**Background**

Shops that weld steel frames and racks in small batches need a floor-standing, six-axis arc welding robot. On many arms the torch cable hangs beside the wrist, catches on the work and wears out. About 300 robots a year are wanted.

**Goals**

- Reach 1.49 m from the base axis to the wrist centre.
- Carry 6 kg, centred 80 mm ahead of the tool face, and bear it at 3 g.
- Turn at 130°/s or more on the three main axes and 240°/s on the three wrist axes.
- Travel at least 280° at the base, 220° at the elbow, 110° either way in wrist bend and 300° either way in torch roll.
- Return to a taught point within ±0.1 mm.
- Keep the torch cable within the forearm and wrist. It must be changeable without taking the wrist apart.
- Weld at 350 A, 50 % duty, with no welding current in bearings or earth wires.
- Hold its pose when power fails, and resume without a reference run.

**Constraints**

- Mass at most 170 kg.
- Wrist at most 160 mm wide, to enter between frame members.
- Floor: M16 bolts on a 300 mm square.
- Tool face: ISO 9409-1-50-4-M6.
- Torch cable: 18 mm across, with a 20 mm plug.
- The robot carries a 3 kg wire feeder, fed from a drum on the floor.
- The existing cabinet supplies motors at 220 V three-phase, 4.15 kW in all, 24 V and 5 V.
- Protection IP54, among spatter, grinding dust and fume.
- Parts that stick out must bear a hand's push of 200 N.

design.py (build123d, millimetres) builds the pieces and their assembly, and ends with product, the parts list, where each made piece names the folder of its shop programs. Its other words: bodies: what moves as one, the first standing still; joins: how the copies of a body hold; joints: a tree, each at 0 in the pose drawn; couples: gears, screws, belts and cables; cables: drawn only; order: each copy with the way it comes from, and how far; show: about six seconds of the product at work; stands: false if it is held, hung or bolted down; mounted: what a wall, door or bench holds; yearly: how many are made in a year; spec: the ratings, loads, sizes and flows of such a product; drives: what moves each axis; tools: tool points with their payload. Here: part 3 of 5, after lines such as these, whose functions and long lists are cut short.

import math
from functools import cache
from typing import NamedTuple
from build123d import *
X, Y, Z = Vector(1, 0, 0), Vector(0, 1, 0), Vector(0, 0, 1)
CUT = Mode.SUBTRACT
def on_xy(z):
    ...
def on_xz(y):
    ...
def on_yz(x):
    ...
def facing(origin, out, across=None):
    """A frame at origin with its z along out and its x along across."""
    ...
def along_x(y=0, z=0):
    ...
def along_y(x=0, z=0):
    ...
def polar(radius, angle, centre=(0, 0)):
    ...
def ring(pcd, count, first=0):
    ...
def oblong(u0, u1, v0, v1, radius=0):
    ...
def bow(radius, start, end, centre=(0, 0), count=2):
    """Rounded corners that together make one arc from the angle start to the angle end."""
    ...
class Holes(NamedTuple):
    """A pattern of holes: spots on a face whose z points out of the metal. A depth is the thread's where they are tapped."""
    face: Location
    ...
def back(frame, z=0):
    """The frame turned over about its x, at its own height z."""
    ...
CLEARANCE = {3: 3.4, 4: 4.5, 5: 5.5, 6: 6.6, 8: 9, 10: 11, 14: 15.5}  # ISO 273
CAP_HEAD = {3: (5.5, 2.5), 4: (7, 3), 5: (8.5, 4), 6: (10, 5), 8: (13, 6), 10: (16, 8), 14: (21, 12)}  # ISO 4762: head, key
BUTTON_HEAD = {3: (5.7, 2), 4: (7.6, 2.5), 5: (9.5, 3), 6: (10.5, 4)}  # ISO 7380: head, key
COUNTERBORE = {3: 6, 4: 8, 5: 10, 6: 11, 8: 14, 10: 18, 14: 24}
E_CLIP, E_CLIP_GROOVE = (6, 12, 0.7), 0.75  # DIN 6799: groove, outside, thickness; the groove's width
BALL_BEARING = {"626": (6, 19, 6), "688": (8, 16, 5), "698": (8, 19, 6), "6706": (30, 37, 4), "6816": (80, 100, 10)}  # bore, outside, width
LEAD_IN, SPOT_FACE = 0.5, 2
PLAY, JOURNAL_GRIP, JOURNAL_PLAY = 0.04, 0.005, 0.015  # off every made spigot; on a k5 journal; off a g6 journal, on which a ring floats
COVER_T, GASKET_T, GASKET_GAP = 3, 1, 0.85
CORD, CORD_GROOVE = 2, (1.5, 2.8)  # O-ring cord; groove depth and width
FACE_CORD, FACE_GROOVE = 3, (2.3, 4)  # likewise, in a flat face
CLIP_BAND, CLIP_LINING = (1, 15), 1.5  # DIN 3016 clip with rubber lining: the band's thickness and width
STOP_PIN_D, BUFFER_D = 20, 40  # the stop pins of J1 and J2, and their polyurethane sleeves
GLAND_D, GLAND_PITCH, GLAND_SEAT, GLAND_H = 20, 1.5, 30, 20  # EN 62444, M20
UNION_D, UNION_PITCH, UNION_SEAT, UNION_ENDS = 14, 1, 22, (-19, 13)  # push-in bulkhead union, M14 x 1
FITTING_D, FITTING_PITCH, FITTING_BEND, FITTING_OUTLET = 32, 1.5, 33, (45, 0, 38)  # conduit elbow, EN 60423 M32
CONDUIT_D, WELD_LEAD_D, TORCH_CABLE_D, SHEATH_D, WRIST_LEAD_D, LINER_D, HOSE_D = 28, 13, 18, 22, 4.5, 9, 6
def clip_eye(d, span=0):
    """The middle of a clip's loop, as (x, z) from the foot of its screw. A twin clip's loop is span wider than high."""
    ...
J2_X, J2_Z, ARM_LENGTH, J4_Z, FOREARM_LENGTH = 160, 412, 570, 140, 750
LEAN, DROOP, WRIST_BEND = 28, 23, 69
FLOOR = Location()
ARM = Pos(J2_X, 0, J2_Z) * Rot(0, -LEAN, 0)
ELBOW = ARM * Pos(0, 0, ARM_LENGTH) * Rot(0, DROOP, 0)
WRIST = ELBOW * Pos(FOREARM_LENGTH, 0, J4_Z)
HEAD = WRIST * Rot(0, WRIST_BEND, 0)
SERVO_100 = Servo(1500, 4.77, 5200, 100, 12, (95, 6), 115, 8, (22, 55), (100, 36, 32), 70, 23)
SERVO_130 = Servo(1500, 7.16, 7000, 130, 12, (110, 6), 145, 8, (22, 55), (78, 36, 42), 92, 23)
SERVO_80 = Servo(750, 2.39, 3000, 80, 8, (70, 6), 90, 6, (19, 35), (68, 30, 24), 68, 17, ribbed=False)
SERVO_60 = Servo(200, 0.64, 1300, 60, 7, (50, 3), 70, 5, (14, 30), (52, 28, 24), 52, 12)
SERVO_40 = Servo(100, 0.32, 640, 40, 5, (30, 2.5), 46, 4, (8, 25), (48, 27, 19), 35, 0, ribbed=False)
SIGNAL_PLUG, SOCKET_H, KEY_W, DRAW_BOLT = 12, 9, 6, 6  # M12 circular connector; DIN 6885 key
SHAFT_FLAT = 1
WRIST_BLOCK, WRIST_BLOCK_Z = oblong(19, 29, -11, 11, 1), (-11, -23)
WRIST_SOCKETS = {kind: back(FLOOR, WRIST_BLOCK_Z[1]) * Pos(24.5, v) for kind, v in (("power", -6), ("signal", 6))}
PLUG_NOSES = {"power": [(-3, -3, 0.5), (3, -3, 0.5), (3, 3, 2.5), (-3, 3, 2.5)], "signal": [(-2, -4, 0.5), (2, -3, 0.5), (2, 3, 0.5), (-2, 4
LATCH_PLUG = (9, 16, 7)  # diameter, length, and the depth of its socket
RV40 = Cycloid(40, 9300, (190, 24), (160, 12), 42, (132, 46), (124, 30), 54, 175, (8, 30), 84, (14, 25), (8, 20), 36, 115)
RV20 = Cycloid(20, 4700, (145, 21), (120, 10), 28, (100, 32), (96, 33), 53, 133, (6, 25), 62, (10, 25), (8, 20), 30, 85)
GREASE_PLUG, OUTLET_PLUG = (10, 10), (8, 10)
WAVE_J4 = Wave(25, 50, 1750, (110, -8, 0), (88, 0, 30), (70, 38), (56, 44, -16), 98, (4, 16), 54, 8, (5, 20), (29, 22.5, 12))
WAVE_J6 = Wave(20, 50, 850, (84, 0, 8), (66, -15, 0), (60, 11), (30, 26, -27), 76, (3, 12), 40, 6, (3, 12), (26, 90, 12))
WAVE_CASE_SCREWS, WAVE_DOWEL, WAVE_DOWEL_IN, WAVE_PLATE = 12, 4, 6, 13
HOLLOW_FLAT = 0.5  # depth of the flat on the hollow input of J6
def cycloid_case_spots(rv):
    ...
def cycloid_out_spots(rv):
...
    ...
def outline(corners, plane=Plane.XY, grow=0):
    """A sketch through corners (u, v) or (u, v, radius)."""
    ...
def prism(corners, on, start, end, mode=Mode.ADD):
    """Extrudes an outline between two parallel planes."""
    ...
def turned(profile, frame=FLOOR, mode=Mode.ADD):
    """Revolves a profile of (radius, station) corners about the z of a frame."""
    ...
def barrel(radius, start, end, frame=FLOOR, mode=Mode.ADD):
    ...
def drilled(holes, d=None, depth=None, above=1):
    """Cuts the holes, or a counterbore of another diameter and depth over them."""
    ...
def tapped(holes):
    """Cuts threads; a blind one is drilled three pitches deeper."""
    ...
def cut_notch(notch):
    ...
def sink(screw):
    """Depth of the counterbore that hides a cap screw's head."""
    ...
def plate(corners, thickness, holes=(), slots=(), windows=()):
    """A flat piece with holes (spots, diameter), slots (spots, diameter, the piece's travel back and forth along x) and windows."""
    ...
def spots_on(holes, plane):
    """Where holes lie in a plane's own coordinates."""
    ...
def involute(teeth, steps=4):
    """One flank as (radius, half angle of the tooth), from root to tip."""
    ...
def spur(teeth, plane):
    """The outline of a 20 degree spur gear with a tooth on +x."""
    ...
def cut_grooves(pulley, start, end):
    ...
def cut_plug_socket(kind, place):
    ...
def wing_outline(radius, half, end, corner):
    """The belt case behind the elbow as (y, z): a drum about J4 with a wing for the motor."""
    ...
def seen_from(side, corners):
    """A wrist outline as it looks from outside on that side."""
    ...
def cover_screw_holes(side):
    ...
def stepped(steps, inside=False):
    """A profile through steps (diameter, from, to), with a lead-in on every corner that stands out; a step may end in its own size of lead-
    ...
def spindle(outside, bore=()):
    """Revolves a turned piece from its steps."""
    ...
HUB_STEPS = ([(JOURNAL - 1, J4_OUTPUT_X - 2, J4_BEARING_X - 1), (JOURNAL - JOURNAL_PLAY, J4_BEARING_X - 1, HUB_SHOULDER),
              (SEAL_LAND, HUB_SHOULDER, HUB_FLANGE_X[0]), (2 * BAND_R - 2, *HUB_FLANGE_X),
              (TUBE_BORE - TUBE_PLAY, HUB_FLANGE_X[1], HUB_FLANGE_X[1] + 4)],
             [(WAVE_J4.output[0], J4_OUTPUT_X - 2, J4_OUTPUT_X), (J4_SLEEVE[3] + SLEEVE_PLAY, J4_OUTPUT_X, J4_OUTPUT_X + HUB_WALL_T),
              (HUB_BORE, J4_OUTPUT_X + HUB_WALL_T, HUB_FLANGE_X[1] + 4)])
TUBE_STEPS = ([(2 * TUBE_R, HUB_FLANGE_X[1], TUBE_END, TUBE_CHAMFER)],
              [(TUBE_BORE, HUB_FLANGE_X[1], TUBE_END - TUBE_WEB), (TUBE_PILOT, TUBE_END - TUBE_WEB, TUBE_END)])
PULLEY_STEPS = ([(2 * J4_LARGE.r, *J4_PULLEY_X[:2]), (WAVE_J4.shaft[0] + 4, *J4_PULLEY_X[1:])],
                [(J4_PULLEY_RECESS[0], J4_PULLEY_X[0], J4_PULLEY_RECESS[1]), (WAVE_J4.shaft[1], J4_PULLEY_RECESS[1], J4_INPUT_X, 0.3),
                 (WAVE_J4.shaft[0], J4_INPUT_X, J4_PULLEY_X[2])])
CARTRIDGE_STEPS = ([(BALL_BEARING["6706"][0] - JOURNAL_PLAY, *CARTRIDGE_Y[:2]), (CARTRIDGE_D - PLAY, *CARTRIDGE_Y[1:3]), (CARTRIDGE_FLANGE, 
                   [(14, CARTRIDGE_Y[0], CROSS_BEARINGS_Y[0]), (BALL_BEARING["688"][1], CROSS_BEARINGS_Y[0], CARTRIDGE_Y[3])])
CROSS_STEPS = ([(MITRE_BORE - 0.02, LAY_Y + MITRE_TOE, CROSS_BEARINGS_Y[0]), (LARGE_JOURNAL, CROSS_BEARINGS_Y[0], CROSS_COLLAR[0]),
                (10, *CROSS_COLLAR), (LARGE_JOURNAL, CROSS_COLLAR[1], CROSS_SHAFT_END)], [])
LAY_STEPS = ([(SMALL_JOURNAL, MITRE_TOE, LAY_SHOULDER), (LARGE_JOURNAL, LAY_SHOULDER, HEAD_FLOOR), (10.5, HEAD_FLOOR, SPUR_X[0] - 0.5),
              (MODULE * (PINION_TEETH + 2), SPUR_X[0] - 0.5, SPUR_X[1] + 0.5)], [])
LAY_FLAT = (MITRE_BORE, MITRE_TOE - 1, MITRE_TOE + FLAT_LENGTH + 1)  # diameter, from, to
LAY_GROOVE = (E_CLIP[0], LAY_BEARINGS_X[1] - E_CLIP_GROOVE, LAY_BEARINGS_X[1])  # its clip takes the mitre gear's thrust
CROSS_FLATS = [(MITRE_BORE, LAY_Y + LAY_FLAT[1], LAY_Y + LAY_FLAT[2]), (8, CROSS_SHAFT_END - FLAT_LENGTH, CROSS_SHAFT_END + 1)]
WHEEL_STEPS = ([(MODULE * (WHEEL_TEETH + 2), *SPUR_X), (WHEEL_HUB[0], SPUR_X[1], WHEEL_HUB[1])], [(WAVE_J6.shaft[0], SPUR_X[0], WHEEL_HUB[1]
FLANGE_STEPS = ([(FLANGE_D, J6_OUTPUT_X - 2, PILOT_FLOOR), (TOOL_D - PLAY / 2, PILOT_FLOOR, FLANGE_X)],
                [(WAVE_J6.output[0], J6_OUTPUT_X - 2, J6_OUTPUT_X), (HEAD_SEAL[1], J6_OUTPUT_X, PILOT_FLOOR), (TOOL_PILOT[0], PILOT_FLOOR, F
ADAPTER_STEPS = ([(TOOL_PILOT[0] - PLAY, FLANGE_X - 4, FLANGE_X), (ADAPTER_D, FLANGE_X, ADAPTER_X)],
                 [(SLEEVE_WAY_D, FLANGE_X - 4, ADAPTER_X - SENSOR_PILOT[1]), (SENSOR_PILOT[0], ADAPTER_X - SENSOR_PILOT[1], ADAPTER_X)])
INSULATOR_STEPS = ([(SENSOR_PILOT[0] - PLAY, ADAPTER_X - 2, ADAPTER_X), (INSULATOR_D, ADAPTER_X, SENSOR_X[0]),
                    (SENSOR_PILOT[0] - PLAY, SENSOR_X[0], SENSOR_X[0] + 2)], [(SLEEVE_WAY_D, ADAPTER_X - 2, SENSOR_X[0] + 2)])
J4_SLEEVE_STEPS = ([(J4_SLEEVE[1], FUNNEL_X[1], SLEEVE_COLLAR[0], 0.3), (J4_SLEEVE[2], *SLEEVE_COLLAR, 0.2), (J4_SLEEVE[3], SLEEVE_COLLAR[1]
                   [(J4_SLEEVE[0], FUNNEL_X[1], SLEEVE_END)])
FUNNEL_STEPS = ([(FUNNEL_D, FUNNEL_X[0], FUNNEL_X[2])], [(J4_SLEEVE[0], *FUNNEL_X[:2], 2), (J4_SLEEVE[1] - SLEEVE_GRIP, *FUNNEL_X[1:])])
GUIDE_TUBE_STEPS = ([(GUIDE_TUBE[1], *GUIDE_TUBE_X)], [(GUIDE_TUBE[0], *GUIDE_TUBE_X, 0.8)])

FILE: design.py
GUIDE_TUBE_GROOVE = (GUIDE_TUBE[2], TUBE_END - WRIST_SPIGOT, TUBE_END - WRIST_SPIGOT + BULKHEAD_SEAL_T)
# Its collar is pressed into the head's floor with an O-ring, and its barb springs out behind
J6_SLEEVE_STEPS = ([(J6_SLEEVE[2] + SLEEVE_BARB, J6_SLEEVE_X[0], J6_SLEEVE_X[2]), (J6_SLEEVE[3] + SLEEVE_GRIP, J6_SLEEVE_X[2], HEAD_FLOOR, 0.3),
                    (J6_SLEEVE[1], HEAD_FLOOR, J6_SLEEVE_X[3])], [(J6_SLEEVE[0], J6_SLEEVE_X[0], J6_SLEEVE_X[3])])
SLEEVE_RING_X = (J6_SLEEVE_X[2] + HEAD_FLOOR) / 2
J6_SLEEVE_GROOVES = [(J6_SLEEVE[3] - 2 * CORD_GROOVE[0], SLEEVE_RING_X - CORD_GROOVE[1] / 2, SLEEVE_RING_X + CORD_GROOVE[1] / 2), (J6_SLEEVE[2], *J6_SLEEVE_X[1:3])]
BELL_CENTRE, BELL_ANGLE = (J6_SLEEVE[0] / 2 + BELL_R, BELL_X), 180 + math.degrees(math.asin((BELL_X - J6_SLEEVE_X[0]) / BELL_R))


def cut_groove(d, start, end):
    turned(oblong(d / 2, d, start, end), mode=CUT)


def cut_flat(d, start, end, depth=SHAFT_FLAT):
    """A flat for a set screw, looking to +x."""
    prism(oblong(d / 2 - depth, d, -d, d), on_xy, start, end, CUT)


def make_forearm_hub():
    with BuildPart() as hub:
        spindle(*HUB_STEPS)
        for holes in (HUB_SCREWS, HUB_DOWEL, TUBE_SCREWS, HUB_PIN_HOLE):
            drilled(holes)
        drilled(TUBE_SCREWS, COUNTERBORE[4], sink(4))
        cut_notch(HUB_NOTCH)
    return hub.part


def make_forearm_tube():
    with BuildPart() as tube:
        spindle(*TUBE_STEPS)
        tapped(TUBE_TAPS)
        tapped(WRIST_TAPS)
        for holes in TUBE_PIN_HOLES:
            drilled(holes)
        for seam in TUBE_SEAMS:
            cut_groove(*seam)
    return tube.part


def make_hollow_pulley():
    with BuildPart() as pulley:
        spindle(*PULLEY_STEPS)
        cut_grooves(J4_LARGE, *J4_PULLEY_X[:2])
        drilled(J4_PULLEY_SCREWS)
    return pulley.part


def make_cartridge():
    with BuildPart() as cartridge:
        spindle(*CARTRIDGE_STEPS)
        drilled(CARTRIDGE_SCREWS)
        tapped(KEEPER_TAPS)
        width, depth = DRIVER_SLOT
        with Locations(Rot(0, 0, DRIVER_SLOT_ANGLE) * Pos(CARTRIDGE_D / 4, 0, CARTRIDGE_Y[0])):
            Box(CARTRIDGE_D / 2, width, 2 * depth, mode=CUT)
    return cartridge.part


def make_cross_shaft():
    with BuildPart() as shaft:
        spindle(*CROSS_STEPS)
        for flat in CROSS_FLATS:
            cut_flat(*flat)
    return shaft.part


def cut_teeth(teeth, start, end):
    with BuildSketch(on_xy(start)) as gaps:
        Circle(MODULE * (teeth + 4) / 2)
        add(spur(teeth, Plane.XY), mode=CUT)
    extrude(gaps.sketch, end - start, mode=CUT)


def make_lay_shaft():
    with BuildPart() as shaft:
        spindle(*LAY_STEPS)
        cut_teeth(PINION_TEETH, *LAY_STEPS[0][-1][1:])
        cut_flat(*LAY_FLAT)
        cut_groove(*LAY_GROOVE)
    return shaft.part


def make_spur_wheel():
    with BuildPart() as wheel:
        spindle(*WHEEL_STEPS)
        cut_teeth(WHEEL_TEETH, *SPUR_X)
        tapped(WHEEL_TAP)
    return wheel.part


def make_tool_flange():
    with BuildPart() as flange:
        spindle(*FLANGE_STEPS)
        for holes in (FLANGE_SCREWS, FLANGE_DOWEL, FLANGE_PIN):
            drilled(holes)
        drilled(FLANGE_SCREWS, COUNTERBORE[3], sink(3))
        tapped(FLANGE_TAPS)
        cut_notch(FLANGE_NOTCH)
    return flange.part


def make_sensor_adapter():
    with BuildPart() as adapter:
        spindle(*ADAPTER_STEPS)
        for holes in (ADAPTER_SCREWS, ADAPTER_PIN, ADAPTER_KEY):
            drilled(holes)
        drilled(ADAPTER_SCREWS, COUNTERBORE[TOOL_SCREW], ADAPTER_SINK)
        tapped(SENSOR_TAPS)
    return adapter.part


def make_insulator():
    with BuildPart() as insulator:
        spindle(*INSULATOR_STEPS)
        drilled(SENSOR_SCREWS)
        drilled(INSULATOR_KEY)
    return insulator.part


def make_forearm_sleeve():
    with BuildPart() as sleeve:
        spindle(*J4_SLEEVE_STEPS)
    return sleeve.part


def make_cable_funnel():
    with BuildPart() as funnel:
        spindle(*FUNNEL_STEPS)
        prism(oblong(-FUNNEL_HALF, FUNNEL_HALF, -FUNNEL_D, FUNNEL_D), on_xy, FUNNEL_X[0], FUNNEL_X[2], Mode.INTERSECT)
        drilled(FUNNEL_SCREWS)
        drilled(FUNNEL_SCREWS, COUNTERBORE[3], sink(3))
    return funnel.part


def make_guide_tube():
    with BuildPart() as tube:
        spindle(*GUIDE_TUBE_STEPS)
        cut_groove(*GUIDE_TUBE_GROOVE)
    return tube.part


def make_head_sleeve():
    outside, bore = J6_SLEEVE_STEPS
    bell = [*bow(BELL_R, 180, BELL_ANGLE, BELL_CENTRE, 1), polar(BELL_R, BELL_ANGLE, BELL_CENTRE)]
    with BuildPart() as sleeve:
        turned(stepped(outside) + stepped(bore, True)[:1:-1] + bell)
        for groove in J6_SLEEVE_GROOVES:
            cut_groove(*groove)
    return sleeve.part


# ---------------------------------------------------------------- Plates and gaskets


def screw_holes(taps, plane):
    return spots_on(taps, plane), CLEARANCE[taps.d]


PANEL_FRAME = Location(on_yz(PANEL_OUT))
PANEL_TAPPED = [h._replace(face=PANEL_FRAME.inverse() * h.face) for h in (SOCKET_TAPS, BATTERY_TAPS, UNION_TAPS, BOARD_TAPS, PANEL_EARTH)]
PANEL_SCREWS = Holes(Pos(0, 0, PANEL_T), *screw_holes(PANEL_TAPS, Plane.YZ), PANEL_T, True)
REAR_OUTLINE, TORCH_GROMMET = wing_outline(65.5, WING_HALF - 0.5, WING_END - 0.5, 4), 32
J4_MOTOR_TAPS, WRIST_MOTOR_TAPS = (Holes(Pos(0, 0, t), ring(servo.pcd, 4, 45), servo.screw, t, True)
                                   for servo, t in ((SERVO_60, J4_PLATE_T), (SERVO_40, WRIST_PLATE_T)))
CLIP_TAP = Holes(Pos(0, 0, CLIP_PLATE_T), [(10, 0)], 5, CLIP_PLATE_T, True)
CLIP_PLATE_SCREWS = Holes(CLIP_TAP.face, ring(CLIP_SCREWS, 2), CLEARANCE[4], CLIP_PLATE_T, True)
EYE_TAP = Holes(Pos(0, 0, SHELF_T), EYE_RELIEF.spots, 6, SHELF_T, True)
SHELF_HOLES = Holes(EYE_TAP.face, SHELF_TAPS.spots, CLEARANCE[6], SHELF_T, True)
SHELF_BUSH_HOLES, FEEDER_PLATE_HOLES = (Holes(Pos(0, 0, t), spots_on(FEEDER_SCREWS, Plane.XY), FEEDER_SCREWS.d, t, True) for t in (SHELF_T, FEEDER_PLATE_T))


def panel_blank():
    window = [(BATTERY_AT[0] + u, BATTERY_AT[1] + v, radius) for u, v, radius in grown(BATTERY_BODY, 0.3)]
    return plate(PANEL_OUTLINE, PANEL_T, [([spot], SHELLS[SOCKET_SHELL[name]][0] + 0.5) for name, spot in SOCKET_SPOTS.items()], windows=[window])


def make_connector_panel():
    with BuildPart() as panel:
        add(panel_blank())
        drilled(PANEL_SCREWS)
        for holes in PANEL_TAPPED:
            tapped(holes)
    return panel.part


def make_panel_gasket():
    return plate(PANEL_OUTLINE, GASKET_T, [screw_holes(PANEL_TAPS, Plane.YZ)], windows=[BOX_MOUTH])


def make_dust_ring():
    with BuildPart() as felt:
        with BuildSketch():
            Circle(DUST_RING_R + DUST_RING[0] / 2)
            Circle(DUST_RING_R - DUST_RING[0] / 2, mode=CUT)
        extrude(amount=DUST_RING[1])
    return felt.part


def make_turret_cover():
    return plate(DUCT_FACE, COVER_T, [screw_holes(DUCT_TAPS, Plane.XZ)])


def make_turret_gasket():
    return plate(DUCT_FACE, GASKET_T, [screw_holes(DUCT_TAPS, Plane.XZ)], windows=[DUCT_MOUTH])


def make_elbow_side_cover():
    return plate(BULGE, COVER_T, [screw_holes(BULGE_TAPS, Plane.XZ), ([CONDUIT_EYE], FITTING_D + 0.4)])


def make_elbow_side_gasket():
    return plate(BULGE, GASKET_T, [screw_holes(BULGE_TAPS, Plane.XZ)], windows=[BULGE_ROOM])


def make_elbow_rear_cover():
    return plate(REAR_OUTLINE, COVER_T, [screw_holes(REAR_TAPS, Plane.YZ), ([(0, J4_Z)], TORCH_GROMMET)])


def make_elbow_rear_gasket():
    return plate(REAR_OUTLINE, GASKET_T, [screw_holes(REAR_TAPS, Plane.YZ)], windows=[wing_outline(BELT_ROOM_R, WING_ROOM, WING_END - 8, 12)])

def wrist_gasket(side):
    corners = seen_from(side, WRIST_OUTLINE[side])
    return plate(grown(corners, 0.3), GASKET_T, [(cover_screw_holes(side).spots, CLEARANCE[3])], windows=[grown(corners, -COVER_RIM)])


def make_near_wrist_gasket():
    return wrist_gasket(-1)


def make_far_wrist_gasket():
    return wrist_gasket(1)


def hub_disc(radius, taps, centre):
    with BuildPart() as disc:
        with BuildSketch():
            Circle(radius)
            with Locations([(u, v - centre) for u, v in spots_on(taps, Plane.XZ)]):
                Circle(CLEARANCE[taps.d] / 2, mode=CUT)
        extrude(amount=DISC_T)
    return disc.part


def make_shoulder_disc():
    return hub_disc(DISC_R[0], J2_DISC_TAPS, 0)


def make_elbow_disc():
    return hub_disc(DISC_R[1], J3_DISC_TAPS, ARM_LENGTH)


def make_clip_plate():
    length, width = CLIP_PLATE
    return plate(oblong(-length / 2, length / 2, -width / 2, width / 2, 3), CLIP_PLATE_T, [(h.spots, h.d) for h in (CLIP_PLATE_SCREWS, CLIP_TAP)])


def make_j4_motor_plate():
    return plate(J4_PLATE, J4_PLATE_T, [([(0, 0)], SERVO_60.pilot[0] + 0.3), (J4_MOTOR_TAPS.spots, J4_MOTOR_TAPS.d)],
                 [(J4_PLATE_SPOTS, CLEARANCE[5], (-BELT_TRAVEL, BELT_TRAVEL))])


def make_wrist_motor_plate():
    return plate(WRIST_PLATE, WRIST_PLATE_T, [([(0, 0)], SERVO_40.pilot[0] + 0.3), (WRIST_MOTOR_TAPS.spots, WRIST_MOTOR_TAPS.d)],
                 [([(u, 0) for u in WRIST_PLATE_SCREWS], CLEARANCE[4], WRIST_TRAVEL)])


def make_feeder_shelf():
    (rear, front), (wide, narrow) = SHELF_X, SHELF_HALF
    side = [(rear, wide, 5), (-95, wide, 20), (PLATFORM_X[0], narrow, 20), (front, narrow, 5)]
    return plate(side + [(x, -y, r) for x, y, r in side[::-1]], SHELF_T, [(h.spots, h.d) for h in (SHELF_HOLES, SHELF_BUSH_HOLES, EYE_TAP)])


def make_feeder_insulator():
    return plate(FEEDER_PLATE, FEEDER_PLATE_T, [(FEEDER_PLATE_HOLES.spots, FEEDER_PLATE_HOLES.d)])


def make_liner_bracket():
    (u0, v0), (u1, v1) = spots = spots_on(BRACKET_TAPS, Plane(BRACKET_FRAME))
    plan = [(0, -BRACKET_HALF, 3), (BRACKET_LENGTH - 16, -BRACKET_HALF, 20), (u1 + 22, v1 + 6, 10), (u0 - 8, v0 + 24, 10),
            (BRACKET_LENGTH - 52, BRACKET_HALF, 20), (0, BRACKET_HALF, 3)]
    return plate(plan, BRACKET_T, [(spots, CLEARANCE[BRACKET_TAPS.d]), (spots_on(GUIDE_TAPS, Plane.XY), GUIDE_TAPS.d)])


def make_battery_board():
    length, width = BOARD_SIZE
    return plate(oblong(-length / 2, length / 2, -width / 2, width / 2), BOARD_T, [(BOARD_SPOTS, BOARD_HOLE)])


# ---------------------------------------------------------------- Standard parts


def cut_socket(key, top, depth):
    with BuildSketch(on_xy(top)) as socket:
        RegularPolygon(key / 2, 6, major_radius=False)
    extrude(socket.sketch, -depth, mode=CUT)


def shank(d, length):
    tip = min(0.1 * d, 0.6)
    return [(d / 2, 0), (d / 2, tip - length), (d / 2 - tip, -length), (0, -length)]


@cache
def make_cap_screw(d, length):
    head, key = CAP_HEAD[d]
    with BuildPart() as screw:
        turned([(0, d), (head / 2 - 0.09 * d, d), (head / 2, 0.9 * d), (head / 2, 0), *shank(d, length)])
        cut_socket(key, d, 0.55 * d)
    return screw.part


@cache
def make_button_screw(d, length):
    head, key = BUTTON_HEAD[d]
    with BuildPart() as screw:
        turned([(0, 0.55 * d), (0.39 * d, 0.55 * d), (0.42 * head, 0.33 * d, 0.45 * d), (head / 2, 0.08 * d), (head / 2, 0), *shank(d, length)])
        cut_socket(key, 0.55 * d, 0.35 * d)
    return screw.part


@cache
def make_set_screw(d, length):
    with BuildPart() as screw:
        turned([(0, 0), *shank(d, length)])
        cut_socket(d / 2, 0, 0.39 * d)
    return screw.part


@cache
def make_dowel(d, length):
    with BuildPart() as dowel:
        turned([(0, 0), (0.4 * d, 0), (d / 2, 0.1 * d), (d / 2, length - 0.1 * d), (0.4 * d, length), (0, length)])
    return dowel.part


@cache
def make_o_ring(spigot):
    with BuildPart() as seal:
        Torus(spigot / 2 - CORD_GROOVE[0] + CORD / 2, CORD / 2)
    return seal.part


@cache
def make_face_ring(rv):
    with BuildPart() as seal:
        Torus(face_ring_r(rv), FACE_CORD / 2)
    return seal.part


def cut_o_ring_groove(spigot, z):
    depth, width = CORD_GROOVE
    turned(oblong(spigot / 2 - depth, spigot / 2 + 1, z - width / 2, z + width / 2), mode=CUT)


def inner_ring_r(name):
    bore, outside, _ = BALL_BEARING[name]
    return bore / 2 + 0.16 * (outside - bore)


def ball_track(name, play=0, mode=Mode.ADD):
    bore, outside, width = BALL_BEARING[name]
    with Locations((0, 0, width / 2)):
        Torus((bore + outside) / 4, 0.15 * (outside - bore) + play, mode=mode)


@cache
def make_inner_ring(name):
    bore, _, width = BALL_BEARING[name]
    with BuildPart() as inner:
        turned(oblong(bore / 2, inner_ring_r(name), 0, width))
        ball_track(name, 0.03, CUT)
    return inner.part


@cache
def make_outer_ring(name):
    """With its balls and shields."""
    bore, outside, width = BALL_BEARING[name]
    r, land = inner_ring_r(name) + 0.05, outside / 2 - 0.16 * (outside - bore)
    with BuildPart() as outer:
        turned([(r, 0.3), (land, 0.3), (land, 0), (outside / 2, 0), (outside / 2, width), (land, width), (land, width - 0.3), (r, width - 0.3)])
        ball_track(name)
    return outer.part


def make_shaft_seal(size):
    """Its lip and its open side look to -z."""
    bore, outside, width = size[0] / 2, size[1] / 2, size[2]
    wall = (outside - bore) / 4
    with BuildPart() as seal:
        turned([(outside, 0), (outside, width), (bore + wall / 2, width), (bore - 0.2, wall), (bore + 0.8 * wall, wall / 2),
                (bore + 1.3 * wall, width - wall), (outside - wall, width - wall), (outside - wall, 0)])
    return seal.part


@cache
def make_sealing_cap(d, height):
    with BuildPart() as cap:
        turned([(0, 0), (d / 2 + 0.3, 0), (d / 2 + 0.3, height), (d / 2 - 1.5, height), (d / 2 - 1.5, 1.2), (0, 1.2)])
    return cap.part


def make_grommet():
    """Its lip springs out behind the rear cover, and the guide tube turns in it."""
    bore, hole = GUIDE_TUBE[1] / 2 + 0.05, TORCH_GROMMET / 2
    with BuildPart() as grommet:
        turned([(bore, 3), (hole + 3, 3, 1.5), (hole + 3, 0), (hole + 0.2, 0), (hole + 0.2, -COVER_T), (hole + 1, -COVER_T), (hole - 0.5, -COVER_T - 3),
                (bore, -COVER_T - 3)])
    return grommet.part


@cache
def make_cable_seal(hole, length, squeeze, insert, flange=0):
    with BuildPart() as seal:
        turned([(0, 0), (hole / 2 + squeeze, 0), (hole / 2 + squeeze, 2 - length), (hole / 2 - 0.5, -length), (0, -length)])
        if flange:
            barrel(hole / 2 + flange, 0, flange)
        for u, v, d in insert:
            barrel(d / 2, -length, flange, Pos(u, v), CUT)
    return seal.part


@cache
def make_washer(bore, outside, thickness):
    with BuildPart() as washer:
        turned(oblong(bore / 2, outside / 2, 0, thickness))
    return washer.part


def make_e_clip():
    groove, outside, thickness = E_CLIP
    with BuildPart() as clip:
        turned(oblong(groove / 2, outside / 2, 0, thickness))
        prism(oblong(0, outside, -0.44 * groove, 0.44 * groove), on_xy, 0, thickness, CUT)
    return clip.part


@cache
def make_insulating_bush(bore, outside, length, flange, thickness):
    with BuildPart() as bush:
        turned([(bore / 2, thickness), (flange / 2, thickness), (flange / 2, 0), (outside / 2 - 0.05, 0), (outside / 2 - 0.05, -length), (bore / 2, -length)])
    return bush.part


def hexagon(key, start, end):
    with BuildSketch(on_xy(start)) as flats:
        RegularPolygon(key / 2, 6, major_radius=False)
    extrude(flats.sketch, end - start)


@cache
def make_gland(insert):
    with BuildPart() as gland:
        barrel(GLAND_D / 2, -7, 0)
        hexagon(24, 0, 5)
        turned([(0, 5), (11.5, 5), (11.5, GLAND_H, 3), (0, GLAND_H)])
        for u, v, d in insert:
            barrel(d / 2, -7, GLAND_H, Pos(u, v), CUT)
    return gland.part


def make_conduit_elbow():
    """It locks in the conduit's corrugations and seals on them."""
    end, _, height = FITTING_OUTLET
    bore, foot = FITTING_D / 2 - 3, height - FITTING_BEND
    with BuildPart() as elbow:
        barrel(FITTING_D / 2, -12, 0)
        hexagon(36, 0, foot)
        barrel(bore, -12, foot, mode=CUT)
        with BuildSketch(on_xy(foot)) as section:
            Circle(FITTING_D / 2)
            Circle(bore, mode=CUT)
        revolve(section.sketch, Axis((FITTING_BEND, 0, foot), Y), 90)
        turned([(bore, FITTING_BEND), (CONDUIT_D / 2 + 4, FITTING_BEND, 1), (CONDUIT_D / 2 + 4, end, 1), (CONDUIT_D / 2 + 0.2, end),
                (CONDUIT_D / 2 + 0.2, FITTING_BEND + 2), (bore, FITTING_BEND + 2)], along_x(0, height))
    return elbow.part


def make_conduit_nut():
    with BuildPart() as nut:
        hexagon(36, 0, 6)
        barrel(FITTING_D / 2, 0, 6, mode=CUT)
    return nut.part


@cache
def make_union():
    inner, outer = UNION_ENDS
    with BuildPart() as union:
        barrel(HOSE_D, inner, outer)
        barrel(UNION_D / 2, inner + 3, 0)
        hexagon(17, 0, 5)
        barrel(HOSE_D / 2, inner, outer, mode=CUT)
    return union.part


def make_union_plug():
    with BuildPart() as plug:
        turned([(0, 10), (4, 10, 1), (4, 0), (HOSE_D / 2 + 0.02, 0), (HOSE_D / 2 + 0.02, -14, 1), (0, -14)])
    return plug.part


GREASE_FITTING_H = 16


def make_grease_fitting():
    with BuildPart() as fitting:
        turned([(HOSE_D / 2, GREASE_FITTING_H), (6.5, GREASE_FITTING_H, 1), (6.5, 0), (GREASE_PLUG[0] / 2, 0), (GREASE_PLUG[0] / 2, -GREASE_PLUG[1]),
                (2, -GREASE_PLUG[1]), (2, 3), (HOSE_D / 2, 3)])
    return fitting.part


def make_buffer(height):
    with BuildPart() as buffer:
        turned(oblong(STOP_PIN_D / 2 - 0.3, BUFFER_D / 2, 0, height))
    return buffer.part


def make_stud_buffer(d, height, thread, length):
    with BuildPart() as buffer:
        turned([(0, height), (d / 2, height, d / 10), (d / 2, 0), *shank(thread, length)])
    return buffer.part


EYE_STUD = 13


def make_eye_bolt():
    """DIN 580."""
    with BuildPart() as eye:
        turned([(0, 7), (6, 7), (8.5, 4), (8.5, 0), *shank(EYE_TAP.d, EYE_STUD)])
        with Locations(facing((0, 0, 17), Y)):
            Torus(11, 3)
    return eye.part


def make_earth_lug():
    with BuildPart() as lug:
        barrel(4, 0, LUG_T)
        prism(oblong(0, 16, -2, 2), on_xy, 0, LUG_T)
        barrel(2.2, 8, 16, along_x(0, 2.5))
        barrel(CLEARANCE[BASE_EARTH.d] / 2, 0, LUG_T, mode=CUT)
    return lug.part


@cache
def make_cable_clip(d, span=0):
    """DIN 3016, band and rubber lining as one: the screw is on the z axis and the loop lies to -x."""
    (t, width), (x, z) = CLIP_BAND, clip_eye(d, span)
    eye = oblong(x - (d + span) / 2, x + (d + span) / 2, z - d / 2, z + d / 2, d / 2)
    with BuildPart() as clip:
        prism(grown(eye, CLIP_LINING + t), on_xz, -width / 2, width / 2)
        prism(oblong(x, 6, -width / 2, width / 2), on_xy, 0, 2 * t)
        prism(eye, on_xz, -width, width, CUT)
        barrel(CLEARANCE[5] / 2, -1, 3, mode=CUT)
    return clip.part


def make_liner_guide():
    """Both halves and the cover plate of a pipe clamp; the liner slides through its flared bore along x."""
    width, length, height = GUIDE_SIZE
    with BuildPart() as guide:
        prism(oblong(-width / 2, width / 2, -length / 2, length / 2, 3), on_xy, 0, height + GUIDE_COVER)
        bore, mouth, end = GUIDE_BORE / 2, GUIDE_BORE / 2 + GUIDE_FLARE, width / 2 + 0.1
        turned([(0, -end), (mouth, -end), (bore, GUIDE_FLARE - end, 8), (bore, end - GUIDE_FLARE, 8), (mouth, end), (0, end)], along_x(0, height / 2), CUT)
        drilled(Holes(Pos(0, 0, height + GUIDE_COVER), GUIDE_TAPS.spots, CLEARANCE[GUIDE_TAPS.d], height + GUIDE_COVER))
    return guide.part


def make_standoff(height):
    with BuildPart() as standoff:
        hexagon(5.5, 0, height)
        barrel(1.5, -STANDOFF_STUD, 0)
        barrel(1.5, height - 6, height, mode=CUT)
    return standoff.part


SOCKET_PINS = {"weld": (((0, 0),), 13), "motor": (((0, 0), *ring(10, 6), *ring(20, 12), *ring(30, 18)), 1.6), "encoder": ((*ring(25, 16), *ring(13, 8)), 1.6)}


def make_panel_socket(name):
    """A keyed flange receptacle; z = 0 lies on its gasket."""
    shell, (pins, pin) = SOCKET_SHELL[name], SOCKET_PINS[name]
    body, thread, *_ = SHELLS[shell]
    with BuildPart() as socket:
        prism(SOCKET_OUTLINE[shell], on_xy, 0, 3)
        barrel(body / 2, -SOCKET_DEPTH, 0)
        barrel(thread / 2, 3, 20)
        barrel(body / 2 - 1, 6, 20, mode=CUT)
        prism(oblong(-1.5, 1.5, body / 2 - 2.5, body / 2), on_xy, 6, 20)
        with Locations([(u, v, 11) for u, v in pins]):
            Cylinder(pin / 2, 10)
        drilled(Holes(Pos(0, 0, 3), SOCKET_SCREWS[shell], 3.7, 3))
    return socket.part


@cache
def make_socket_gasket(shell):
    return plate(SOCKET_OUTLINE[shell], GASKET_T, [(SOCKET_SCREWS[shell], 3.7), ([(0, 0)], SHELLS[shell][0] + 0.5)])


def make_battery_box():
    """Its lid opens to the outside with two captive screws; z = 0 lies on its gasket."""
    with BuildPart() as box:
        prism(BATTERY_FLANGE, on_xy, 0, 3)
        prism(BATTERY_BODY, on_xy, -BATTERY_DEPTH, 0)
        prism(grown(BATTERY_BODY, 1), on_xy, 3, 7)
        with Locations([(u, v, 8) for u, v in ring(46, 2)]):
            Cylinder(3, 2)
        drilled(Holes(Pos(0, 0, 3), BATTERY_SCREWS, CLEARANCE[3], 3))
    return box.part


def make_battery_gasket():
    return plate(BATTERY_FLANGE, GASKET_T, [(BATTERY_SCREWS, CLEARANCE[3])], windows=[grown(BATTERY_BODY, 0.3)])


def make_plug_block():
    length, width, height = BLOCK_SIZE
    with BuildPart() as block:
        prism(oblong(-length / 2, length / 2, -width / 2, width / 2, 2), on_xy, 0, height)
        prism(oblong(-BLOCK_EARS / 2 - 5, BLOCK_EARS / 2 + 5, -5, 5, 2), on_xy, 0, 3)
        drilled(Holes(Pos(0, 0, 3), ring(BLOCK_EARS, 2), CLEARANCE[4], 3))
        with Locations((0, 0, height)), GridLocations(length / 4, 1, 3, 1):
            Box(1, width, 8, mode=CUT)
    return block.part


def plug_outlet(thread):
    """Where the lead leaves an angled plug."""
    return Vector(1.2 * thread, 0, SOCKET_H + 0.6 * thread + 1)


@cache
def make_plug(thread):
    outlet = plug_outlet(thread)
    with BuildPart() as plug:
        turned([(thread / 2, 1), (thread / 2 + 2, 1), (thread / 2 + 2, SOCKET_H + 1), (thread / 2, SOCKET_H + 1),
                (thread / 2, outlet.Z + thread / 2, 2), (0, outlet.Z + thread / 2),
                (0, SOCKET_H), (thread / 2, SOCKET_H)][::-1])
        barrel(0.4 * thread, 0, outlet.X, along_x(0, outlet.Z))
    return plug.part


@cache
def make_latch_plug(kind):
    d, length, depth = LATCH_PLUG
    with BuildPart() as plug:
        turned([(0, length), (d / 2 - 1, length), (d / 2, length - 5), (d / 2, 0), (0, 0)])
        prism(grown(PLUG_NOSES[kind], 0.01), on_xy, 0, 1 - depth)
    return plug.part


@cache
def make_hanging_plug(d, length):
    with BuildPart() as plug:
        turned([(0, 0), (0.3 * d, 0), (0.35 * d, -0.2 * length), (d / 2, -0.25 * length), (d / 2, -0.6 * length),
                (0.38 * d, -0.62 * length), (0.38 * d, -length), (0, -length)])
    return plug.part


def pulley_half(pulley):
    return BELT_W[pulley.pitch] / 2 + 1.5


def radial_tap(outside, bore, z=0):
    """The thread of a set screw that comes in along -x."""
    return Holes(along_x(0, z) * Pos(0, 0, outside / 2), [(0, 0)], 4 if bore > 10 else 3, (outside - bore) / 2 + 0.5, True)


@cache
def make_pulley(pulley, bore, flanged=True):
    """With a set screw between its teeth; z = 0 is the middle of the belt."""
    half = pulley_half(pulley)
    with BuildPart() as wheel:
        barrel(pulley.r, -half, half)
        cut_grooves(pulley, -half, half)
        for side in (-1, 1) * flanged:
            barrel(pulley.r + 2, side * (half - 1), side * half)
        barrel(bore / 2, -half, half, mode=CUT)
        drilled(radial_tap(2 * pulley.r, bore))
    return wheel.part


@cache
def make_belt(first, second, distance):
    half = BELT_W[first.pitch] / 2
    slope = math.degrees(math.asin((first.r - second.r) / distance))
    inside = [*bow(first.r, 90 - slope, 270 + slope), *bow(second.r, slope - 90, 90 - slope, (distance, 0))]
    with BuildPart() as belt:
        prism(grown(inside, BELT_T[first.pitch]), on_xy, -half, half)
        prism(inside, on_xy, -half, half, CUT)
    return belt.part


def make_mitre_gear():
    """The origin is the apex of its pitch cone, and a tooth lies on +x."""
    pitch = MODULE * MITRE_TEETH / 2
    cone = pitch * math.sqrt(2)
    toe, flank = 1 - MITRE_FACE / cone, involute(MITRE_TEETH * math.sqrt(2))
    flank = [(flank[0][0] - 0.3, flank[0][1]), *flank[1:]]
    heel = Plane((0, 0, 2 * pitch), (1, 0, -1), (1, 0, 1))
    section = [polar(r, -math.degrees(a)) for r, a in flank] + [polar(r, math.degrees(a)) for r, a in flank[::-1]]
    with BuildPart() as tooth:
        loft([outline([(u * k, v * k) for u, v in section], Plane(heel.origin * k, heel.x_dir, heel.z_dir)) for k in (1, toe)], ruled=True)
    root = heel.from_local_coords((cone - 1.25 * MODULE, 0))
    with BuildPart() as gear:
        turned([(MITRE_BORE / 2, root.Z * toe + 0.1), (root.X * toe + 0.1, root.Z * toe + 0.1), (root.X - 0.1, root.Z - 0.1), (MITRE_HUB / 2, root.Z + 1.1),
                (MITRE_HUB / 2, MITRE_BACK), (MITRE_BORE / 2, MITRE_BACK)])
        add([tooth.part.rotate(Axis.Z, 360 * k / MITRE_TEETH) for k in range(MITRE_TEETH)])
        drilled(radial_tap(MITRE_HUB, MITRE_BORE, MITRE_SCREW))
    return gear.part


# ---------------------------------------------------------------- Servo motors


def servo_section(servo, plane):
    """The ribbed square of the housing, relieved at its corners for the screws."""
    half, notch = servo.frame / 2, servo.pcd / math.sqrt(8) - CAP_HEAD[servo.screw][0] / 2 - 1
    with BuildSketch(plane) as section:
        Rectangle(servo.frame, servo.frame)
        with GridLocations(half + notch + 2, half + notch + 2, 2, 2):
            RectangleRounded(half - notch + 2, half - notch + 2, 1.9, mode=CUT)
        if servo.ribbed:
            with PolarLocations(half, 4), GridLocations(1, notch / 2.6, 1, 5):
                Rectangle(servo.frame / 40, notch / 9, mode=CUT)
    return section.sketch


def servo_sockets(servo):
    """Frames of the power and the signal socket, with their leads along +x."""
    stator, brake, cap = servo.lengths
    return facing((servo.frame / 2, 0, -stator - brake / 2), X), facing((servo.cap / 2, 0, -stator - brake - cap / 2), X)


def draw_tap(servo):
    return Holes(Pos(0, 0, servo.shaft[1]), [(0, 0)], DRAW_BOLT, 18)


def add_socket(frame, thread):
    barrel(thread / 2, -3, SOCKET_H, frame)


@cache
def make_servo_stator(servo):
    (pilot, spigot), half, length = servo.pilot, servo.frame / 2, servo.lengths[0]
    with BuildPart() as stator:
        with BuildSketch():
            Rectangle(servo.frame, servo.frame)
            Circle(min(servo.pcd / 2 + 1.3 * servo.screw, 1.35 * half), mode=Mode.INTERSECT)
        extrude(amount=-servo.flange)
        extrude(servo_section(servo, on_xy(-servo.flange)), servo.flange - length)
        turned([(0, 0), (pilot / 2 - PLAY / 2, 0), (pilot / 2 - PLAY / 2, spigot - LEAD_IN), (pilot / 2 - LEAD_IN, spigot), (0, spigot)])
        if spigot > 2 * CORD:
            cut_o_ring_groove(pilot, spigot / 2)
        barrel(servo.shaft[0] / 2 + 0.05, -length, spigot, mode=CUT)
        barrel(0.5 * half + 0.5, 7 - length, -servo.flange - 5, mode=CUT)
        drilled(Holes(FLOOR, ring(servo.pcd, 4, 45), CLEARANCE[servo.screw], servo.flange))
        if not servo.plug:
            prism(WRIST_BLOCK, on_xy, *WRIST_BLOCK_Z)
            for kind, place in WRIST_SOCKETS.items():
                cut_plug_socket(kind, place)
    return stator.part


@cache
def make_servo_rotor(servo):
    (d, out), (stator, brake, cap), r = servo.shaft, servo.lengths, servo.frame / 4
    with BuildPart() as rotor:
        turned([(0, out), (d / 2 - LEAD_IN, out), (d / 2 - 0.01, out - LEAD_IN), (d / 2 - 0.01, -servo.flange - 6),
                (r, -servo.flange - 6), (r, 8 - stator), (d / 2, 8 - stator),
                (d / 2, -stator - brake - cap / 2), (0, -stator - brake - cap / 2)])
        barrel(1.3 * r, -stator - brake / 2 - 2, -stator - brake / 2 + 2)  # brake disc
        barrel(0.8 * r, -stator - brake - cap / 2, -stator - brake - cap / 2 + 1.5)  # code disc
        if d > 15:
            prism(oblong(0, d / 2 + 2.5, -KEY_W / 2, KEY_W / 2), on_xy, 10, out - 3)
            drilled(draw_tap(servo))
        else:
            cut_flat(d, out - 14, out)
    return rotor.part


@cache
def make_servo_brake(servo):
    stator, brake, _ = servo.lengths
    with BuildPart() as housing:
        extrude(servo_section(servo, on_xy(-stator)), -brake)
        barrel(servo.shaft[0] / 2 + 0.5, -stator - brake, -stator, mode=CUT)
        barrel(1.3 * servo.frame / 4 + 1, -stator - brake / 2 - 2.3, -stator - brake / 2 + 2.3, mode=CUT)
        if servo.plug:
            add_socket(servo_sockets(servo)[0], servo.plug)
    return housing.part


@cache
def make_servo_encoder(servo):
    start, cap, half = -sum(servo.lengths[:2]), servo.lengths[2], servo.cap / 2
    with BuildPart() as encoder:
        with BuildSketch(on_xy(start)) as section:
            Rectangle(servo.cap, servo.cap)
            chamfer(section.vertices(), servo.cap / 4.5)
        extrude(amount=-cap)
        chamfer(encoder.edges().group_by(Axis.Z)[0], servo.cap / 30)
        barrel(0.8 * servo.frame / 4 + 1, start - cap / 2 - 1, start, mode=CUT)
        if servo.plug:
            add_socket(servo_sockets(servo)[1], SIGNAL_PLUG)
    return encoder.part


# ---------------------------------------------------------------- Reducers


GEAR_LENGTH = 20  # of the input gear, beyond the motor's shaft


def carrier_taps(rv):
    return Holes(Pos(0, 0, rv.carrier[1]), cycloid_out_spots(rv), rv.out_screw[0], 24)


def case_screw_holes(rv):
    return Holes(Pos(0, 0, rv.flange[1]), cycloid_case_spots(rv), CLEARANCE[rv.case_screw[0]], rv.flange[1])


def output_taps(wave):
    return Holes(Pos(0, 0, wave.output[1]), wave_out_spots(wave), wave.out_screw[0], 2 * wave.out_screw[0] + 2)


GENERATOR_TAPS = Holes(back(FLOOR, WAVE_J4.shaft[2]), J4_PULLEY_SCREWS.spots, 3, 7)


@cache
def make_cycloid_case(rv):
    (flange, thick), (spigot, length), race = rv.flange, rv.spigot, rv.carrier[0] / 2 + 0.05
    with BuildPart() as case:
        turned([(race, -length), (spigot / 2 - 1, -length), ((spigot - PLAY) / 2, 1 - length), ((spigot - PLAY) / 2, 0),
                (flange / 2, 0), (flange / 2, thick, 1), (spigot / 2, thick),
                (spigot / 2, rv.nose, 1), (race, rv.nose), (race, rv.nose - 8), (race + 4, rv.nose - 8), (race + 4, 0), (race, 0)])
        cut_o_ring_groove(spigot, -length / 2)
        drilled(case_screw_holes(rv))
        drilled(case_screw_holes(rv), CAP_HEAD[rv.case_screw[0]][0] + 0.5, sink(rv.case_screw[0]))
    return case.part


@cache
def make_cycloid_carrier(rv):
    (d, face), (tail, length), r = rv.carrier, rv.tail, (rv.carrier[0] - PLAY) / 2
    with BuildPart() as carrier:
        turned([(rv.sleeve / 2 + 0.5, face), (r - LEAD_IN, face), (r, face - LEAD_IN), (r, rv.nose - 8.05), (r + 4, rv.nose - 8.05),
                (r + 4, 0.05), (r, 0.05), (r, -rv.spigot[1]), (tail / 2, -rv.spigot[1]),
                (tail / 2, -length), (rv.sleeve / 2 + 0.5, -length)])
        drilled(carrier_taps(rv))
        drilled(Holes(Pos(0, 0, face), [(0, rv.out_pcd / 2)], rv.dowel[0], rv.dowel[1] / 2))
    return carrier.part


@cache
def make_input_gear(shaft, rv):
    """Bored and keyed for the motor's shaft; z = 0 is the motor's flange."""
    d, length = shaft
    with BuildPart() as gear:
        turned([(d / 2, 8), (rv.sleeve / 2, 8), (rv.sleeve / 2, length + 3), (9, length + 6), (9, length + GEAR_LENGTH),
                (3.3, length + GEAR_LENGTH), (3.3, length), (d / 2, length)])
        prism(oblong(0, d / 2 + 2.8, -KEY_W / 2 - 0.01, KEY_W / 2 + 0.01), on_xy, 8, length, CUT)
        with Locations((0, 0, length + 14)), PolarLocations(9, 12):
            Cylinder(1.3, 12, mode=CUT)
    return gear.part


def wave_span(wave):
    return min(wave.flange[1], wave.spigot[1]), max(wave.flange[2], wave.spigot[2])


def wave_race(wave):
    return min(wave.output[0], wave.spigot[0] - 8) / 2


@cache
def make_wave_case(wave):
    (start, end), race = wave_span(wave), wave_race(wave)
    with BuildPart() as case:
        barrel(wave.flange[0] / 2, *wave.flange[1:])
        barrel((wave.spigot[0] - PLAY) / 2, *wave.spigot[1:])
        barrel(wave.shaft[0] / 2 + 0.05, start, end, mode=CUT)
        barrel(race + 0.05, start + 6, end, mode=CUT)
        barrel(race + 2.05, end - 8.05, end - 2.95, mode=CUT)
        screws = Holes(Pos(0, 0, wave.flange[2]), wave_case_spots(wave), CLEARANCE[wave.case_screw[0]], wave.flange[2] - wave.flange[1])
        drilled(screws, above=0)
        if wave is WAVE_J4:
            drilled(FUNNEL_TAPS)
        if wave is WAVE_J6:
            drilled(screws._replace(spots=ring(wave.case_pcd + 3, WAVE_CASE_SCREWS, 180 / WAVE_CASE_SCREWS)), 9.5, sink(3))
    return case.part


@cache
def make_wave_output(wave):
    (start, end), race, (d, face) = wave_span(wave), wave_race(wave), wave.output
    r, hollow = (d - PLAY) / 2, wave.shaft[1] / 2
    with BuildPart() as output:
        barrel(race, start + 6.5, end + 0.5)
        barrel(race + 2, end - 8, end - 3)
        turned([(0, end + 0.5), (r, end + 0.5), (r, face - LEAD_IN), (r - LEAD_IN, face), (0, face)])
        barrel(wave.shaft[0] / 2 + 0.05, start, face - WAVE_PLATE, mode=CUT)
        barrel(race - 4.5, start, start + 12, mode=CUT)
        if hollow:
            barrel(hollow, start, face, mode=CUT)
        drilled(output_taps(wave))
        drilled(Holes(Pos(0, 0, face), [wave_dowel_spot(wave)], WAVE_DOWEL, WAVE_DOWEL_IN))
    return output.part


@cache
def make_wave_generator(wave):
    (d, bore, end), start = wave.shaft, wave_span(wave)[0]
    with BuildPart() as generator:
        barrel(d / 2 - 0.01, end, wave.output[1] - WAVE_PLATE - 0.5)
        barrel(wave_race(wave) - 5, start + 6.5, start + 11.5)
        if bore:
            barrel(bore / 2, end, wave.output[1], mode=CUT)
        if wave is WAVE_J4:
            drilled(GENERATOR_TAPS)
        else:
            cut_flat(d, end, start - 0.5, HOLLOW_FLAT if bore else SHAFT_FLAT)
    return generator.part


# ---------------------------------------------------------------- Welding gear


def make_feeder_motor():
    with BuildPart() as motor:
        turned([(0, -44), (14, -44, 2), (17, -40), (FEEDER_R - 12, -40, 3), (FEEDER_R - 10, -37), (FEEDER_R, -37, 4),
                (FEEDER_R, -12), (20, -12), (20, 0), (0, 0)], along_y(FEEDER_X, FEEDER_Z))
        with Locations(along_y(FEEDER_X, FEEDER_Z) * Pos(0, 0, -40)), PolarLocations(28, 4):
            Cylinder(4, 5)
        for vent in FEEDER_VENTS:
            prism(vent, on_xz, -41, -33, CUT)
    return motor.part

def make_feeder_drive():
    rear, front = FEEDER_BODY
    with BuildPart() as drive:
        prism([(rear, FEEDER_FOOT), (front, FEEDER_FOOT), (front, 162, 6), (front - 22, 178, 8), (rear, 178, 10)], on_xz, -12, 34)
        for x in (FEEDER_X - 20, FEEDER_X + 20):
            for z in (J4_Z - 16, J4_Z + 16):
                barrel(15, 34, 44, along_y(x, z))  # feed rolls
        barrel(7, 178, 190, Pos(rear + 22, 22))  # pressure knob
        barrel(7, 34, GAS_VALVE[1], along_y(*GAS_VALVE[::2]))
        barrel(6, rear - 10, rear, J4_AXIS)
        barrel(5, front + 26, POWER_CLAMP_X[0], J4_AXIS)
        barrel(4, front, front + 26, J4_AXIS)
        prism([(POWER_CLAMP_X[0], J4_Z - 9), (POWER_CLAMP_X[1] - 8, J4_Z - 16, 3), (POWER_CLAMP_X[1], J4_Z - 9),
               (POWER_CLAMP_X[1], J4_Z + 10, 3), (POWER_CLAMP_X[0], J4_Z + 10, 3)], on_xz, -10, 10)
        barrel(WELD_LEAD_D / 2 + 1, POWER_CLAMP_X[0] + 4, POWER_LUG[0], along_x(*POWER_LUG[1:]))  # terminal of the weld lead
        barrel(20, -12, 0, along_y(FEEDER_X, FEEDER_Z), CUT)
        drilled(FEEDER_TAPS)
    return drive.part


def make_feeder_bush():
    front = FEEDER_BODY[1]
    with BuildPart() as bush:
        turned([(4, front), (19, front), (15, front + 26, 2), (4, front + 26)], J4_AXIS)
    return bush.part


def make_clamp_hood():
    """It is split, so that it opens for the torch cable and the weld lead, and it grips the feeder's tube."""
    (rear, front), (near, far), (low, high) = CLAMP_HOOD
    with BuildPart() as hood:
        prism(oblong(rear, front, low, high, 3), on_xz, near, far)
        prism(oblong(rear + HOOD_WALL, front - HOOD_WALL, low + HOOD_WALL, high - HOOD_WALL, 1), on_xz, near + HOOD_WALL, far - HOOD_WALL, CUT)
        barrel(4.9, rear - 1, rear + HOOD_WALL + 1, J4_AXIS, CUT)
        barrel(TORCH_CABLE_D / 2 + 0.3, front - HOOD_WALL - 1, front + 1, J4_AXIS, CUT)
        barrel(WELD_LEAD_D / 2 + 0.3, front - HOOD_WALL - 1, front + 1, along_x(*POWER_LUG[1:]), CUT)
    return hood.part


@cache
def make_feeder_cap():
    """z = 0 lies on the shelf's underside."""
    bore, outside, length = FEEDER_CAP
    with BuildPart() as cap:
        turned([(0, length), (outside / 2, length), (outside / 2, 0), (bore / 2 - 0.02, 0), (bore / 2 - 0.02, length - 1.5), (0, length - 1.5)])
    return cap.part


def make_sensor_body():
    (start, end, _), (pilot, depth), bore = SENSOR_X, SENSOR_PILOT, J6_SLEEVE[1] / 2 + 0.5
    middle = (start + end) / 2
    with BuildPart() as body:
        turned([(bore, start + depth), (pilot / 2, start + depth), (pilot / 2, start), (SENSOR_R - 2, start),
                (SENSOR_R, start + 2), (SENSOR_R, middle - 0.3), (SENSOR_R - 0.3, middle),
                (SENSOR_R, middle + 0.3), (SENSOR_R, end), (22, end), (22, start + 6), (bore, start + 6)])
        drilled(SENSOR_SCREWS._replace(face=Pos(0, 0, end)), depth=end - start)
        drilled(Holes(back(FLOOR, start), ADAPTER_KEY.spots, KEY_PIN[0] + 0.05, 5))
        cut_plug_socket("signal", SENSOR_SOCKET)
    return body.part


def make_sensor_cap():
    _, start, end = SENSOR_X
    with BuildPart() as cap:
        turned([(HOLDER_NECK_R, start), (SENSOR_R, start), (SENSOR_R, end, 1.5), (20.5, end), (20.5, end + 4), (20, HOLDER_X[0]), (HOLDER_NECK_R, HOLDER_X[0])])
        with Locations((0, 0, end + 1)), PolarLocations(SENSOR_R - 4, 4, 67.5):
            Cylinder(2.6, 3)
        drilled(SENSOR_SCREWS._replace(face=Pos(0, 0, end)), depth=end - start)
        cut_plug_socket("signal", SENSOR_SOCKET)
    return cap.part


def make_sensor_holder():
    (start, end), bore = HOLDER_X, SWIVEL[2] / 2
    with BuildPart() as holder:
        turned([(bore, SENSOR_X[0] + 12), (21, SENSOR_X[0] + 12), (21, SENSOR_X[1]), (HOLDER_NECK_R, SENSOR_X[1]), (HOLDER_NECK_R, start), (19.5, start),
                (19.5, start + 6, 1), (16, start + 6), (16, start + 8), (17.5, start + 8),
                (17.5, start + 12, 1), (14, start + 12), (14, end, 1), (bore, end)])
        with Locations((0, 0, start + 13)), PolarLocations(15, 4, 45):
            Cylinder(2, 3)
    return holder.part


def swivel_pin(play=0, mode=Mode.ADD):
    barrel(SWIVEL[1] / 2 + play, SWIVEL_X[1] - 1, SWIVEL_X[2] + play, mode=mode)
    for station in SLIP_RINGS:
        barrel(SWIVEL[1] / 2 + 1 + play, station - 1 - play, station + 1 + play, mode=mode)


def make_swivel_plug():
    """It passes through the guide tube and the head's sleeve, so the torch cable is changed as a whole."""
    with BuildPart() as plug:
        spindle([(SWIVEL[0], SWIVEL_X[0], SWIVEL_X[1] - 0.5)])
        swivel_pin()
    return plug.part


def make_torch_clamp():
    """Its stub turns on the swivel plug, so that J6 does not twist the torch cable."""
    with BuildPart() as clamp:
        prism(oblong(-11, 11, -12, 11, 5), on_xy, HOLDER_X[1], NECK_X[0])
        barrel(SWIVEL[2] / 2, SWIVEL_X[1], HOLDER_X[1])
        barrel(3, -14, 0, along_x(-6, NECK_X[0] - 7))
        swivel_pin(0.05, CUT)
    return clamp.part


def make_torch_neck():
    tip = (TORCH_TIP * Pos(0, 0, NOZZLE[0])).position
    with BuildPart() as neck:
        with BuildLine(Plane.YZ):
            FilletPolyline((0, NECK_X[0]), (0, NECK_X[1]), (tip.Y, tip.Z), radius=NECK_RADIUS)
        with BuildSketch(on_xy(NECK_X[0])):
            Circle(NECK_D / 2)
        sweep()
    return neck.part


def make_torch_nozzle():
    (start, end), r = NOZZLE, NECK_D / 2 + 0.3
    seams = [point for at in (start + 5, start + 0.45 * (end - start)) for point in ((r, at - 0.3), (r - 0.3, at), (r, at + 0.3))]
    with BuildPart() as nozzle:
        turned([(0, start), (r, start), *seams, (r, end - 16), (r - 1.5, end), (r - 2.5, end), (r - 1.5, end - 20), (0, end - 20)], TORCH_TIP)
    return nozzle.part


def make_contact_tip():
    end = NOZZLE[1]
    with BuildPart() as tip:
        turned([(0, end - 20), (3, end - 20), (3, end), (1.5, end + 3), (0, end + 3)], TORCH_TIP)
    return tip.part


# ---------------------------------------------------------------- Places

FOREARM, TOOL = ELBOW * J4_AXIS, HEAD * J6_AXIS
HALF_TURN = Rot(0, 0, 180)
J1_CASE, J2_CASE, J3_CASE = J1_SEAT, J2_SEAT, ELBOW * J3_SEAT
J1_CARRIER, J2_CARRIER, J3_CARRIER = J1_SEAT, ARM * J2_ON_ARM, ARM * J3_ON_ARM
J1_MOTOR, J2_MOTOR = (case * Pos(0, 0, -RV40.motor) * HALF_TURN for case in (J1_CASE, J2_CASE))
J3_MOTOR = J3_CASE * Pos(0, 0, -RV20.motor) * Rot(0, 0, 90)
CYCLOIDS = {"J1": (RV40, SERVO_100, J1_CASE, J1_CARRIER, J1_MOTOR), "J2": (RV40, SERVO_130, J2_CASE, J2_CARRIER, J2_MOTOR),
            "J3": (RV20, SERVO_80, J3_CASE, J3_CARRIER, J3_MOTOR)}

J4_UNIT, J4_PLATE_AT = ELBOW * J4_SEAT, ELBOW * along_x(J4_MOTOR_Y, J4_Z) * Pos(0, 0, WING_X)
J4_MOTOR = back(J4_PLATE_AT, J4_PLATE_T) * Rot(0, 0, -90)
J4_MOTOR_PULLEY = J4_MOTOR * Pos(0, 0, WING_X + J4_PLATE_T - J4_BELT_X)
J5_MOTOR, J6_MOTOR = (WRIST * facing((x, side * WRIST_MOTOR_Y, WRIST_MOTOR_Z), Y * side) for x, side in WRIST_MOTORS)
J5_MOTOR_PULLEY, J6_MOTOR_PULLEY = (motor * Pos(0, 0, WRIST_BELT_Y - WRIST_MOTOR_Y) for motor in (J5_MOTOR, J6_MOTOR))
J5_UNIT, J5_AXIS = WRIST * J5_SEAT, WRIST * along_y()
J5_PULLEY = J5_AXIS * Pos(0, 0, -WRIST_BELT_Y)
J5_SPAN, J6_SPAN = (Vector(x, 0, WRIST_MOTOR_Z) for x, _ in WRIST_MOTORS)
J5_BELT, J6_BELT = (WRIST * facing((0, side * WRIST_BELT_Y, 0), Y, span) for side, span in ((-1, J5_SPAN), (1, J6_SPAN)))
CROSS, LAY = HEAD * along_y() * Rot(0, 0, 180 / MITRE_TEETH), HEAD * along_x(LAY_Y)
CROSS_GEAR, CROSS_PULLEY = CROSS * Pos(0, 0, LAY_Y), CROSS * Pos(0, 0, WRIST_BELT_Y)
J6_UNIT = HEAD * J6_SEAT

COVER_OUT = GASKET_GAP + COVER_T
PANEL_SOCKETS = {name: facing((PANEL_OUT - GASKET_GAP, *spot), -X) for name, spot in SOCKET_SPOTS.items()}
BOARD, BATTERY = facing((PANEL_IN + STANDOFF_H, *BOARD_AT), X), facing((PANEL_OUT - GASKET_GAP, *BATTERY_AT), -X)
EARTH_LUGS = [taps.at()[0] * HALF_TURN for taps in (BASE_EARTH, PANEL_EARTH)]
LOOP_CLIPS = [*[place * Rot(0, 0, band.floor + 180) for place, band in zip(BASE_LOOP_TAPS.at(), BANDS)],
              *[place * Rot(0, 0, -band.top) for place, band in zip(TURRET_LOOP_TAPS.at(), BANDS)]]
TRUNK_CLIP = TRUNK_CLIP_TAP.at()[0] * Rot(0, 0, 90)
UNIONS = [*UNION_TAPS.at(), ELBOW * GAS_OUTLET.at()[0]]
GREASE_FITTING = J1_GREASE.at(-SPOT_FACE)[0]
CONDUIT_ELBOWS = [CONDUIT_TAP.at()[0], ELBOW * facing((CONDUIT_EYE[0], ELBOW_SIDE - COVER_OUT, CONDUIT_EYE[1]), -Y, -X)]
TURRET_BLOCK, ELBOW_BLOCK = facing(TURRET_BLOCK_AT, -Y), ELBOW * facing(ELBOW_BLOCK_AT, -Y, Z)
GLANDS = [*TURRET_GLANDS.at(), *WELD_GLAND.at(), *[ELBOW * place for place in ELBOW_GLANDS.at()]]
LINER_GUIDE = BRACKET_FRAME * GUIDE_TAPS.face
LINER_COUPLING = facing((-640, 760, LINER_COUPLING_SIZE[0] / 2 + 0.5), Vector(*polar(1, -55)), Z)  # it trails on the floor behind the robot
SHELF = ELBOW * Pos(0, 0, PLATFORM_Z)
CLIP_PLATES = [ARM * facing((0, y, z), -Y) for z, y in CLIP_PADS]
CLIPS = [place * CLIP_TAP.at()[0] for place in CLIP_PLATES]
REAR_SCREWS = [ELBOW * place for place in REAR_TAPS.at(COVER_OUT)]
ELBOW_CLIP = REAR_SCREWS.pop(2) * Rot(0, 0, 75)  # under one of the rear cover's screws
FEEDER_BUSHES = [ELBOW * place for place in FEEDER_SCREWS.at()]
WAY_SEAL = ELBOW * WRIST_WAY.at(-6)[0]
WRIST_PLUGS = [motor * place for motor in (J5_MOTOR, J6_MOTOR) for place in WRIST_SOCKETS.values()]
WRIST_FACES = [WRIST * facing((0, side * (WRIST_SIDE + GASKET_GAP), 0), Y * side) for side in (-1, 1)]
BULKHEAD_SEAL, POCKET_SEALS = WRIST * BULKHEAD_HOLE.face, [WRIST * place for place in WRIST_LEAD_HOLES.at()]
SENSOR_BUSHES = [TOOL * place for place in SENSOR_SCREWS.at(SENSOR_X[2] - SENSOR_X[0])]
USER_PLUGS = [(ELBOW * Pos(154, 90, 59) * Rot(0, LEAN - DROOP, 0), 16, 32), (ELBOW * Pos(216, 90, 61) * Rot(0, LEAN - DROOP, 0), 12, 18)]
MOTORS = [(SERVO_100, J1_MOTOR, 0), (SERVO_130, J2_MOTOR, 0), (SERVO_80, J3_MOTOR, 180), (SERVO_60, J4_MOTOR, 180)]  # with the turn of their plugs
